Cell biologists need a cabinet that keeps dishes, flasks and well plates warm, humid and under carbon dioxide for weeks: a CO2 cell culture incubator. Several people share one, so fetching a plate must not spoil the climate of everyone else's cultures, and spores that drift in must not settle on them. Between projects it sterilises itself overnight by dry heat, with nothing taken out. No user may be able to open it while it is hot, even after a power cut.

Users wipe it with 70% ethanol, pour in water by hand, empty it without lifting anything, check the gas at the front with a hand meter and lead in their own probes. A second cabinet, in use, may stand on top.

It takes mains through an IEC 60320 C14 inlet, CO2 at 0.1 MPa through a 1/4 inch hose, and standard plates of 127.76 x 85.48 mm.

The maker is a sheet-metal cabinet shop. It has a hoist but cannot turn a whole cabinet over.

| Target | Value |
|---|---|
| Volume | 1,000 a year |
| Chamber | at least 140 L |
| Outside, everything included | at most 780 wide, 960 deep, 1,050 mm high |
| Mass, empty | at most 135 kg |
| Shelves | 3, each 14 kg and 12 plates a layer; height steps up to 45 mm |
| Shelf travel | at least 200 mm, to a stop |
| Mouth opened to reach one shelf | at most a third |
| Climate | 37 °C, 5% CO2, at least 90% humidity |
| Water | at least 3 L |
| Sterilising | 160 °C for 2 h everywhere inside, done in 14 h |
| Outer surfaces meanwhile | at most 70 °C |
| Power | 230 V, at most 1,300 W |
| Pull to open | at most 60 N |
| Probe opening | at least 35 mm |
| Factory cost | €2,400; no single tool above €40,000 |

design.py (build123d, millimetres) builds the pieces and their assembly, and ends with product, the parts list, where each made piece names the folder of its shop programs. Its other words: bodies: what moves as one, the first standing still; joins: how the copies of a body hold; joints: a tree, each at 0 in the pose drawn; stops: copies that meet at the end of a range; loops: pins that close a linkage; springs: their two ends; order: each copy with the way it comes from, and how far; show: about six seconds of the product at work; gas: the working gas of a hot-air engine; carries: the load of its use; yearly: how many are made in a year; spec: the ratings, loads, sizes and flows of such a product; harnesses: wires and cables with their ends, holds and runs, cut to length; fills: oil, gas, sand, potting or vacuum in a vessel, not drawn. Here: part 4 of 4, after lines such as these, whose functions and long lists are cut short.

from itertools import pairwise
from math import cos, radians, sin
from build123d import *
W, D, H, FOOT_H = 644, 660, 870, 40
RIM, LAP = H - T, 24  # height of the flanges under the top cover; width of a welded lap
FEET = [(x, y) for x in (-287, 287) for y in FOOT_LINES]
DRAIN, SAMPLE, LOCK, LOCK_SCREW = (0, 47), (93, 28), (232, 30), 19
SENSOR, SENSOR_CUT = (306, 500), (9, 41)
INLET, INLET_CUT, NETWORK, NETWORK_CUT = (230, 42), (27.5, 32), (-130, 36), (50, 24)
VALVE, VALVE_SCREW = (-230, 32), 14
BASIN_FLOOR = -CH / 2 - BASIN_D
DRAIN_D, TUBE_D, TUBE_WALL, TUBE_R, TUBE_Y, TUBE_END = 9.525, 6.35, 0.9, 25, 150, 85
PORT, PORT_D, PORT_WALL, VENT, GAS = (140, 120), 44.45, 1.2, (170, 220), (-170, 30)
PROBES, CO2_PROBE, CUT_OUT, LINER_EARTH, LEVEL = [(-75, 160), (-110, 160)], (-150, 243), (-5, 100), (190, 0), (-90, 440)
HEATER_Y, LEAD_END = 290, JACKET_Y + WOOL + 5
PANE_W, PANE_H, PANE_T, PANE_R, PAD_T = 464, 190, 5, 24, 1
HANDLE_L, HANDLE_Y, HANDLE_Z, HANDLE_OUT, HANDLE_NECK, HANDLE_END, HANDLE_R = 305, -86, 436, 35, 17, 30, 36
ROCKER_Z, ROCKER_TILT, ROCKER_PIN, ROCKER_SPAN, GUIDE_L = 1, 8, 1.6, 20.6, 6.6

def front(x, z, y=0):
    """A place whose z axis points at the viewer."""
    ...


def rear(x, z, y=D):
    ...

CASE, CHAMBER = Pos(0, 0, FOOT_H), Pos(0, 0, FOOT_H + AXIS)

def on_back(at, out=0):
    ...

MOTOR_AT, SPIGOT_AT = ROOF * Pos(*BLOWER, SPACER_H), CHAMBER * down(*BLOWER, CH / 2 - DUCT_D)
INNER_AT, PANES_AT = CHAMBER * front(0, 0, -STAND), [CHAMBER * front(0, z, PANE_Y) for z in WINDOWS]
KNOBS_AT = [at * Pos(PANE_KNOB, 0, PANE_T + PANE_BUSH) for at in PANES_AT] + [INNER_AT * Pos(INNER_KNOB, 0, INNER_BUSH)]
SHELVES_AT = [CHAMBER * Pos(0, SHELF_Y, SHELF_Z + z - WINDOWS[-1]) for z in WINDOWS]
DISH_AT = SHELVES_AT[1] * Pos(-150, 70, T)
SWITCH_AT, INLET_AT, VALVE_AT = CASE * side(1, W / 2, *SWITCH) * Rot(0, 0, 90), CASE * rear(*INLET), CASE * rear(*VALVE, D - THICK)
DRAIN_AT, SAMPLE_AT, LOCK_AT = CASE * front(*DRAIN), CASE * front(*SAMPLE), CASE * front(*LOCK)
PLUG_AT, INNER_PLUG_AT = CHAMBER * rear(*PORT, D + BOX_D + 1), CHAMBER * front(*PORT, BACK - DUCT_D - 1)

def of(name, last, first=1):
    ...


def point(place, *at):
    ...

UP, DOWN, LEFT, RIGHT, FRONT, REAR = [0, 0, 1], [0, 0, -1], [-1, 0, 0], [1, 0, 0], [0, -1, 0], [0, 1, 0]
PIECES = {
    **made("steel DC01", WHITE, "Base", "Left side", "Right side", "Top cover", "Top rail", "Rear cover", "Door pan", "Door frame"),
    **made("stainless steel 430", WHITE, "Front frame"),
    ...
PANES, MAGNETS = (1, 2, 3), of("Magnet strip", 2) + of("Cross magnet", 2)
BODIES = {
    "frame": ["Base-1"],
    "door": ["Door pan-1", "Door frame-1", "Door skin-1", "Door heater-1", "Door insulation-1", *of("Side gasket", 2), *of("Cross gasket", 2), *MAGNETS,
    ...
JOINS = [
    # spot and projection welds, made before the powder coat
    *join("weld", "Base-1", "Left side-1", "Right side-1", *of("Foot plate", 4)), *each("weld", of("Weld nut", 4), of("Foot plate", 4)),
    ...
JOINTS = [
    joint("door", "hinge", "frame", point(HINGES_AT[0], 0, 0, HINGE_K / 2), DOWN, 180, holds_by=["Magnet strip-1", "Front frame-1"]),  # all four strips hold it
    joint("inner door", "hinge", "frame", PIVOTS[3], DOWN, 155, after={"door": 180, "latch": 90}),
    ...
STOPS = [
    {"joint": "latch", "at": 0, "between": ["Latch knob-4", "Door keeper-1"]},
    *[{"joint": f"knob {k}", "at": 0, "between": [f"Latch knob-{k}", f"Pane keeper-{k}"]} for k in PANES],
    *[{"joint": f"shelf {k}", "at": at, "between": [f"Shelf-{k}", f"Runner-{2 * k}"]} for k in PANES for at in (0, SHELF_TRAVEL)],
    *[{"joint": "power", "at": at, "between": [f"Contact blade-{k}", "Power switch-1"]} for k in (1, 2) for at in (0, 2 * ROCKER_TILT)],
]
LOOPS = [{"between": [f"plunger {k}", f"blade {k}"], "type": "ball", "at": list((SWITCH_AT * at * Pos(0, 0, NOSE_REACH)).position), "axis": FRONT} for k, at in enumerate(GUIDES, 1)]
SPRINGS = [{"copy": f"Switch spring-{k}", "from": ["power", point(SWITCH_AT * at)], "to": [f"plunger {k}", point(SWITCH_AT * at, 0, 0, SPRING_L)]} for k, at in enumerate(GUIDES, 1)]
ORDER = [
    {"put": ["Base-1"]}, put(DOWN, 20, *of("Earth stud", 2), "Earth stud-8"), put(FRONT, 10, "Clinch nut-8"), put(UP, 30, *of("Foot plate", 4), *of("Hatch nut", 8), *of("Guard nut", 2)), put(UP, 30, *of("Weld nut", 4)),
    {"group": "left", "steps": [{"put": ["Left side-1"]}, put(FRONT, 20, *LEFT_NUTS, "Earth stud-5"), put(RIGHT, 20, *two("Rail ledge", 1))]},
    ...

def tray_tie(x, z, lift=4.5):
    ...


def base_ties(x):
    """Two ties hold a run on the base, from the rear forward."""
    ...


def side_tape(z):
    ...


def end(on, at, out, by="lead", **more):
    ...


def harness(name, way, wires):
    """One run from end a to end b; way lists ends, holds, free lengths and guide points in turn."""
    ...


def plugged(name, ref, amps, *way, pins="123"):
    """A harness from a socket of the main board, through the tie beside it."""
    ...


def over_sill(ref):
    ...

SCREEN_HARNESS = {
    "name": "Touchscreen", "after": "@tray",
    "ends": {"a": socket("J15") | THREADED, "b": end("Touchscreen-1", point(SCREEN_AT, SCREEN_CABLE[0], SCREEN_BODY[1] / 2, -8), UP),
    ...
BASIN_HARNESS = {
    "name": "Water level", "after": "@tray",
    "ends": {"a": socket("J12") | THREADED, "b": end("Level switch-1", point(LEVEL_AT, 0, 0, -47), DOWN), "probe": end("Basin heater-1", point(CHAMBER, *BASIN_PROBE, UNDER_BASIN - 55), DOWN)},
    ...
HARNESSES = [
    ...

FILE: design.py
    plugged("Door sensor", "J11", 0.01, 480, *over_sill("J11"), [150, 535, 65], *base_ties(200), 270, [295, 150, 80], side_tape(200), 220, side_tape(420), 210, end("Door sensor-1", point(CASE * front(*SENSOR, 14)), REAR)),
    BASIN_HARNESS,
    plugged("Gas valve", "J13", 0.15, 290, *over_sill("J13")[:2], end("Gas valve-1", point(VALVE_AT, 40, 14, -15), UP)),
    plugged("Network", "J14", 0.1, 155, *over_sill("J14")[:2], end("Network module-1", point(CASE * rear(*NETWORK), 0, 11.8, -20), UP)),
    SCREEN_HARNESS,
    plugged("Blower", "J16", 0.45, 625, [-50, 645, 800], [0, 620, 876], {"by": "tape", "on": "Top insulation-1", "at": [120, 540, 869], "along": FRONT}, 85, end("Motor-1", point(MOTOR_AT, 0, 23, 15), REAR)),
    *[plugged(f"Temperature {k + 1}", ref, 0.01, 265, end(f"Temperature probe-{k + 1}", point(on_back(PROBES[k], 70)), REAR)) for k, ref in enumerate(("J17", "J18"))],
    plugged("CO2 probe", "J19", 0.05, 360, end("CO2 probe-1", point(on_back(CO2_PROBE, 100)), REAR)),
    harness("Gas hose", [end("Gas valve-1", point(VALVE_AT, 0, 28, -15), UP, "fitting"), 250, tray_tie(-VALVE[0], 0, -4.5), 270, [-230, 640, 490], end("Gas tube-1", point(CHAMBER * rear(*GAS, LEAD_END + 15)), REAR, "fitting")],
            {"cables": [{"kind": "silicone hose 8x5", "d": 8, "from": "a", "to": "b"}]}),
]


def act(name, moved, to, grip, at, by, curve):
    return {"act": name, "joint": moved, "from": 0, "to": to, "grip": grip, "at": at, "hold": "Base-1", "by": by, "curve": curve, "source": "worked"}


ACTS = [
    act("switch on", "power", 2 * ROCKER_TILT, "Switch rocker-1", point(SWITCH_AT, 9, 0, 4.5), [*of("Switch spring", 2), *[[f"Switch plunger-{k}", f"Contact blade-{k}"] for k in (1, 2)]],
        [[0, 0], [0.3, 5.6], [9, 0], [15.7, -4.2], [16, 3]]),
    act("door", "door", 130, "Handle-1", point(CASE, W / 2 + 25, HANDLE_Y + 8, HANDLE_Z), [*MAGNETS, "suction"], [[0, 0], [0.4, 49], [1, 5], [3, 1], [130, 1]]),
    act("unlatch a pane", "knob 2", 90, "Latch knob-2", point(KNOBS_AT[1], 0, 0, 19), [["Latch knob-2", "Pane keeper-2"], "Wave washer-2", "the window gasket's push"], [[0, 0], [2, 130], [22, 110], [32, 25], [90, 25]]),
    act("open a pane", "pane 2", 100, "Glass pane-2", point(PANES_AT[1], PANE_W / 2 - 4, 55, PANE_T / 2), [["Pane leaf-2", "Hinge pin-2"]], [[0, 0], [2, 0.1], [100, 0.1]]),
    act("drawer", "shelf 2", 200, "Shelf-2", point(SHELVES_AT[1], 0, 0, -7), [["Shelf-2", "Runner-3"], ["Shelf-2", "Runner-4"]], [[0, 0], [1, 6], [5, 5], [200, 5]]),
    act("lift", "dish", 30, "Culture dish-1", point(DISH_AT, 0, 0, 7), [], [[0, 0], [1, 0.09], [30, 0.09]]),
    act("unlatch the inner door", "latch", 90, "Latch knob-4", point(KNOBS_AT[3], 0, 0, 19), [["Latch knob-4", "Door keeper-1"], "Wave washer-4", "the chamber gasket's push"], [[0, 0], [2, 130], [38, 120], [52, 25], [90, 25]]),
    act("open the inner door", "inner door", 100, "Latch knob-4", point(KNOBS_AT[3], 0, 0, 19), [["Door leaf-1", "Hinge pin-4"], ["Door leaf-2", "Hinge pin-5"]], [[0, 0], [2, 0.2], [100, 0.2]]),
    act("push cap", "plug", 25, "Access plug-1", point(PLUG_AT, 0, 0, 11), [["Access plug-1", "Access tube-1"]], [[0, 0], [1, 45], [8, 22], [16, 20], [19, 0], [25, 0]]),
]

SPEC = {
    "size": [690, 870, 930], "grams": 119000, "volts": 230, "watts": 1100, "range_c": [18, 180],
    "hot": {copy: 190 for copy in [*of("Wall heater", 2), "Ceiling heater-1", "Back heater-1", "Basin heater-1", "Door heater-1", "Mouth heater-1"]},
    "loads": [{"on": f"Top rail-{k % 2 + 1}", "newtons": 300, "way": DOWN, "at": point(CASE, *at, RIM)} for k, at in enumerate(FEET)],  # the feet of a stacked unit
    "flows": [{"of": "water", "bar": 0.01, "in": point(CHAMBER, DRAIN[0], TUBE_Y, BASIN_FLOOR - 3), "out": point(DRAIN_AT, 3, 0, 11), "open": {"drain": 4}, "shut": {"drain": 0}},
              {"of": "CO2", "bar": 1, "in": point(VALVE_AT, 0, 0, 47), "out": point(VALVE_AT, 0, 26, -15), "open": {"gas": 7}, "shut": {"gas": 0}}],
    "mates": [["Culture dish-1", "dish 90"]],  # the user's ware, which only stands on the flat shelf
    "wetted": ["Basin-1", "Drain tube-1", "Drain hose-1", "Fill trough-1", "Drain coupling-1", "Drain poppet-1", "Sample tube-1", "Level switch-1", "Sealing washer-1",
               "Liner shell-1", "Liner back-1", "Shelf-2", "Chamber gasket-1", "Glass pane-2"],
    "meets": ["water", "ethanol"],
    "acts": ACTS,
}

product = {
    "name": "CO2 cell culture incubator 160 L",
    "yearly": 1000,
    "pieces": PIECES, "bodies": BODIES, "joins": JOINS, "joints": JOINTS, "stops": STOPS, "loops": LOOPS, "springs": SPRINGS, "order": ORDER, "harnesses": HARNESSES,
    "spec": SPEC,
    "show": [{"move": {"power": 16}, "seconds": 0.3}, {"light": True, "seconds": 0.3}, {"move": {"blower": 720, "gas": 7}, "seconds": 0.5, "steady": True}, {"move": {"door": 130, "gas": 0}, "seconds": 1.6},
             {"move": {"knob 2": 90}, "seconds": 0.6}, {"move": {"pane 2": 100}, "seconds": 1.2}, {"move": {"shelf 2": 200}, "seconds": 1.2}, {"move": {"dish": 30}, "seconds": 0.6}],
    "carries": [{"on": [shelf], "newtons": 157} for shelf in of("Shelf", 3)],
    "fills": [{"in": "Basin-1", "of": "water", "litres": 3.8}],
}
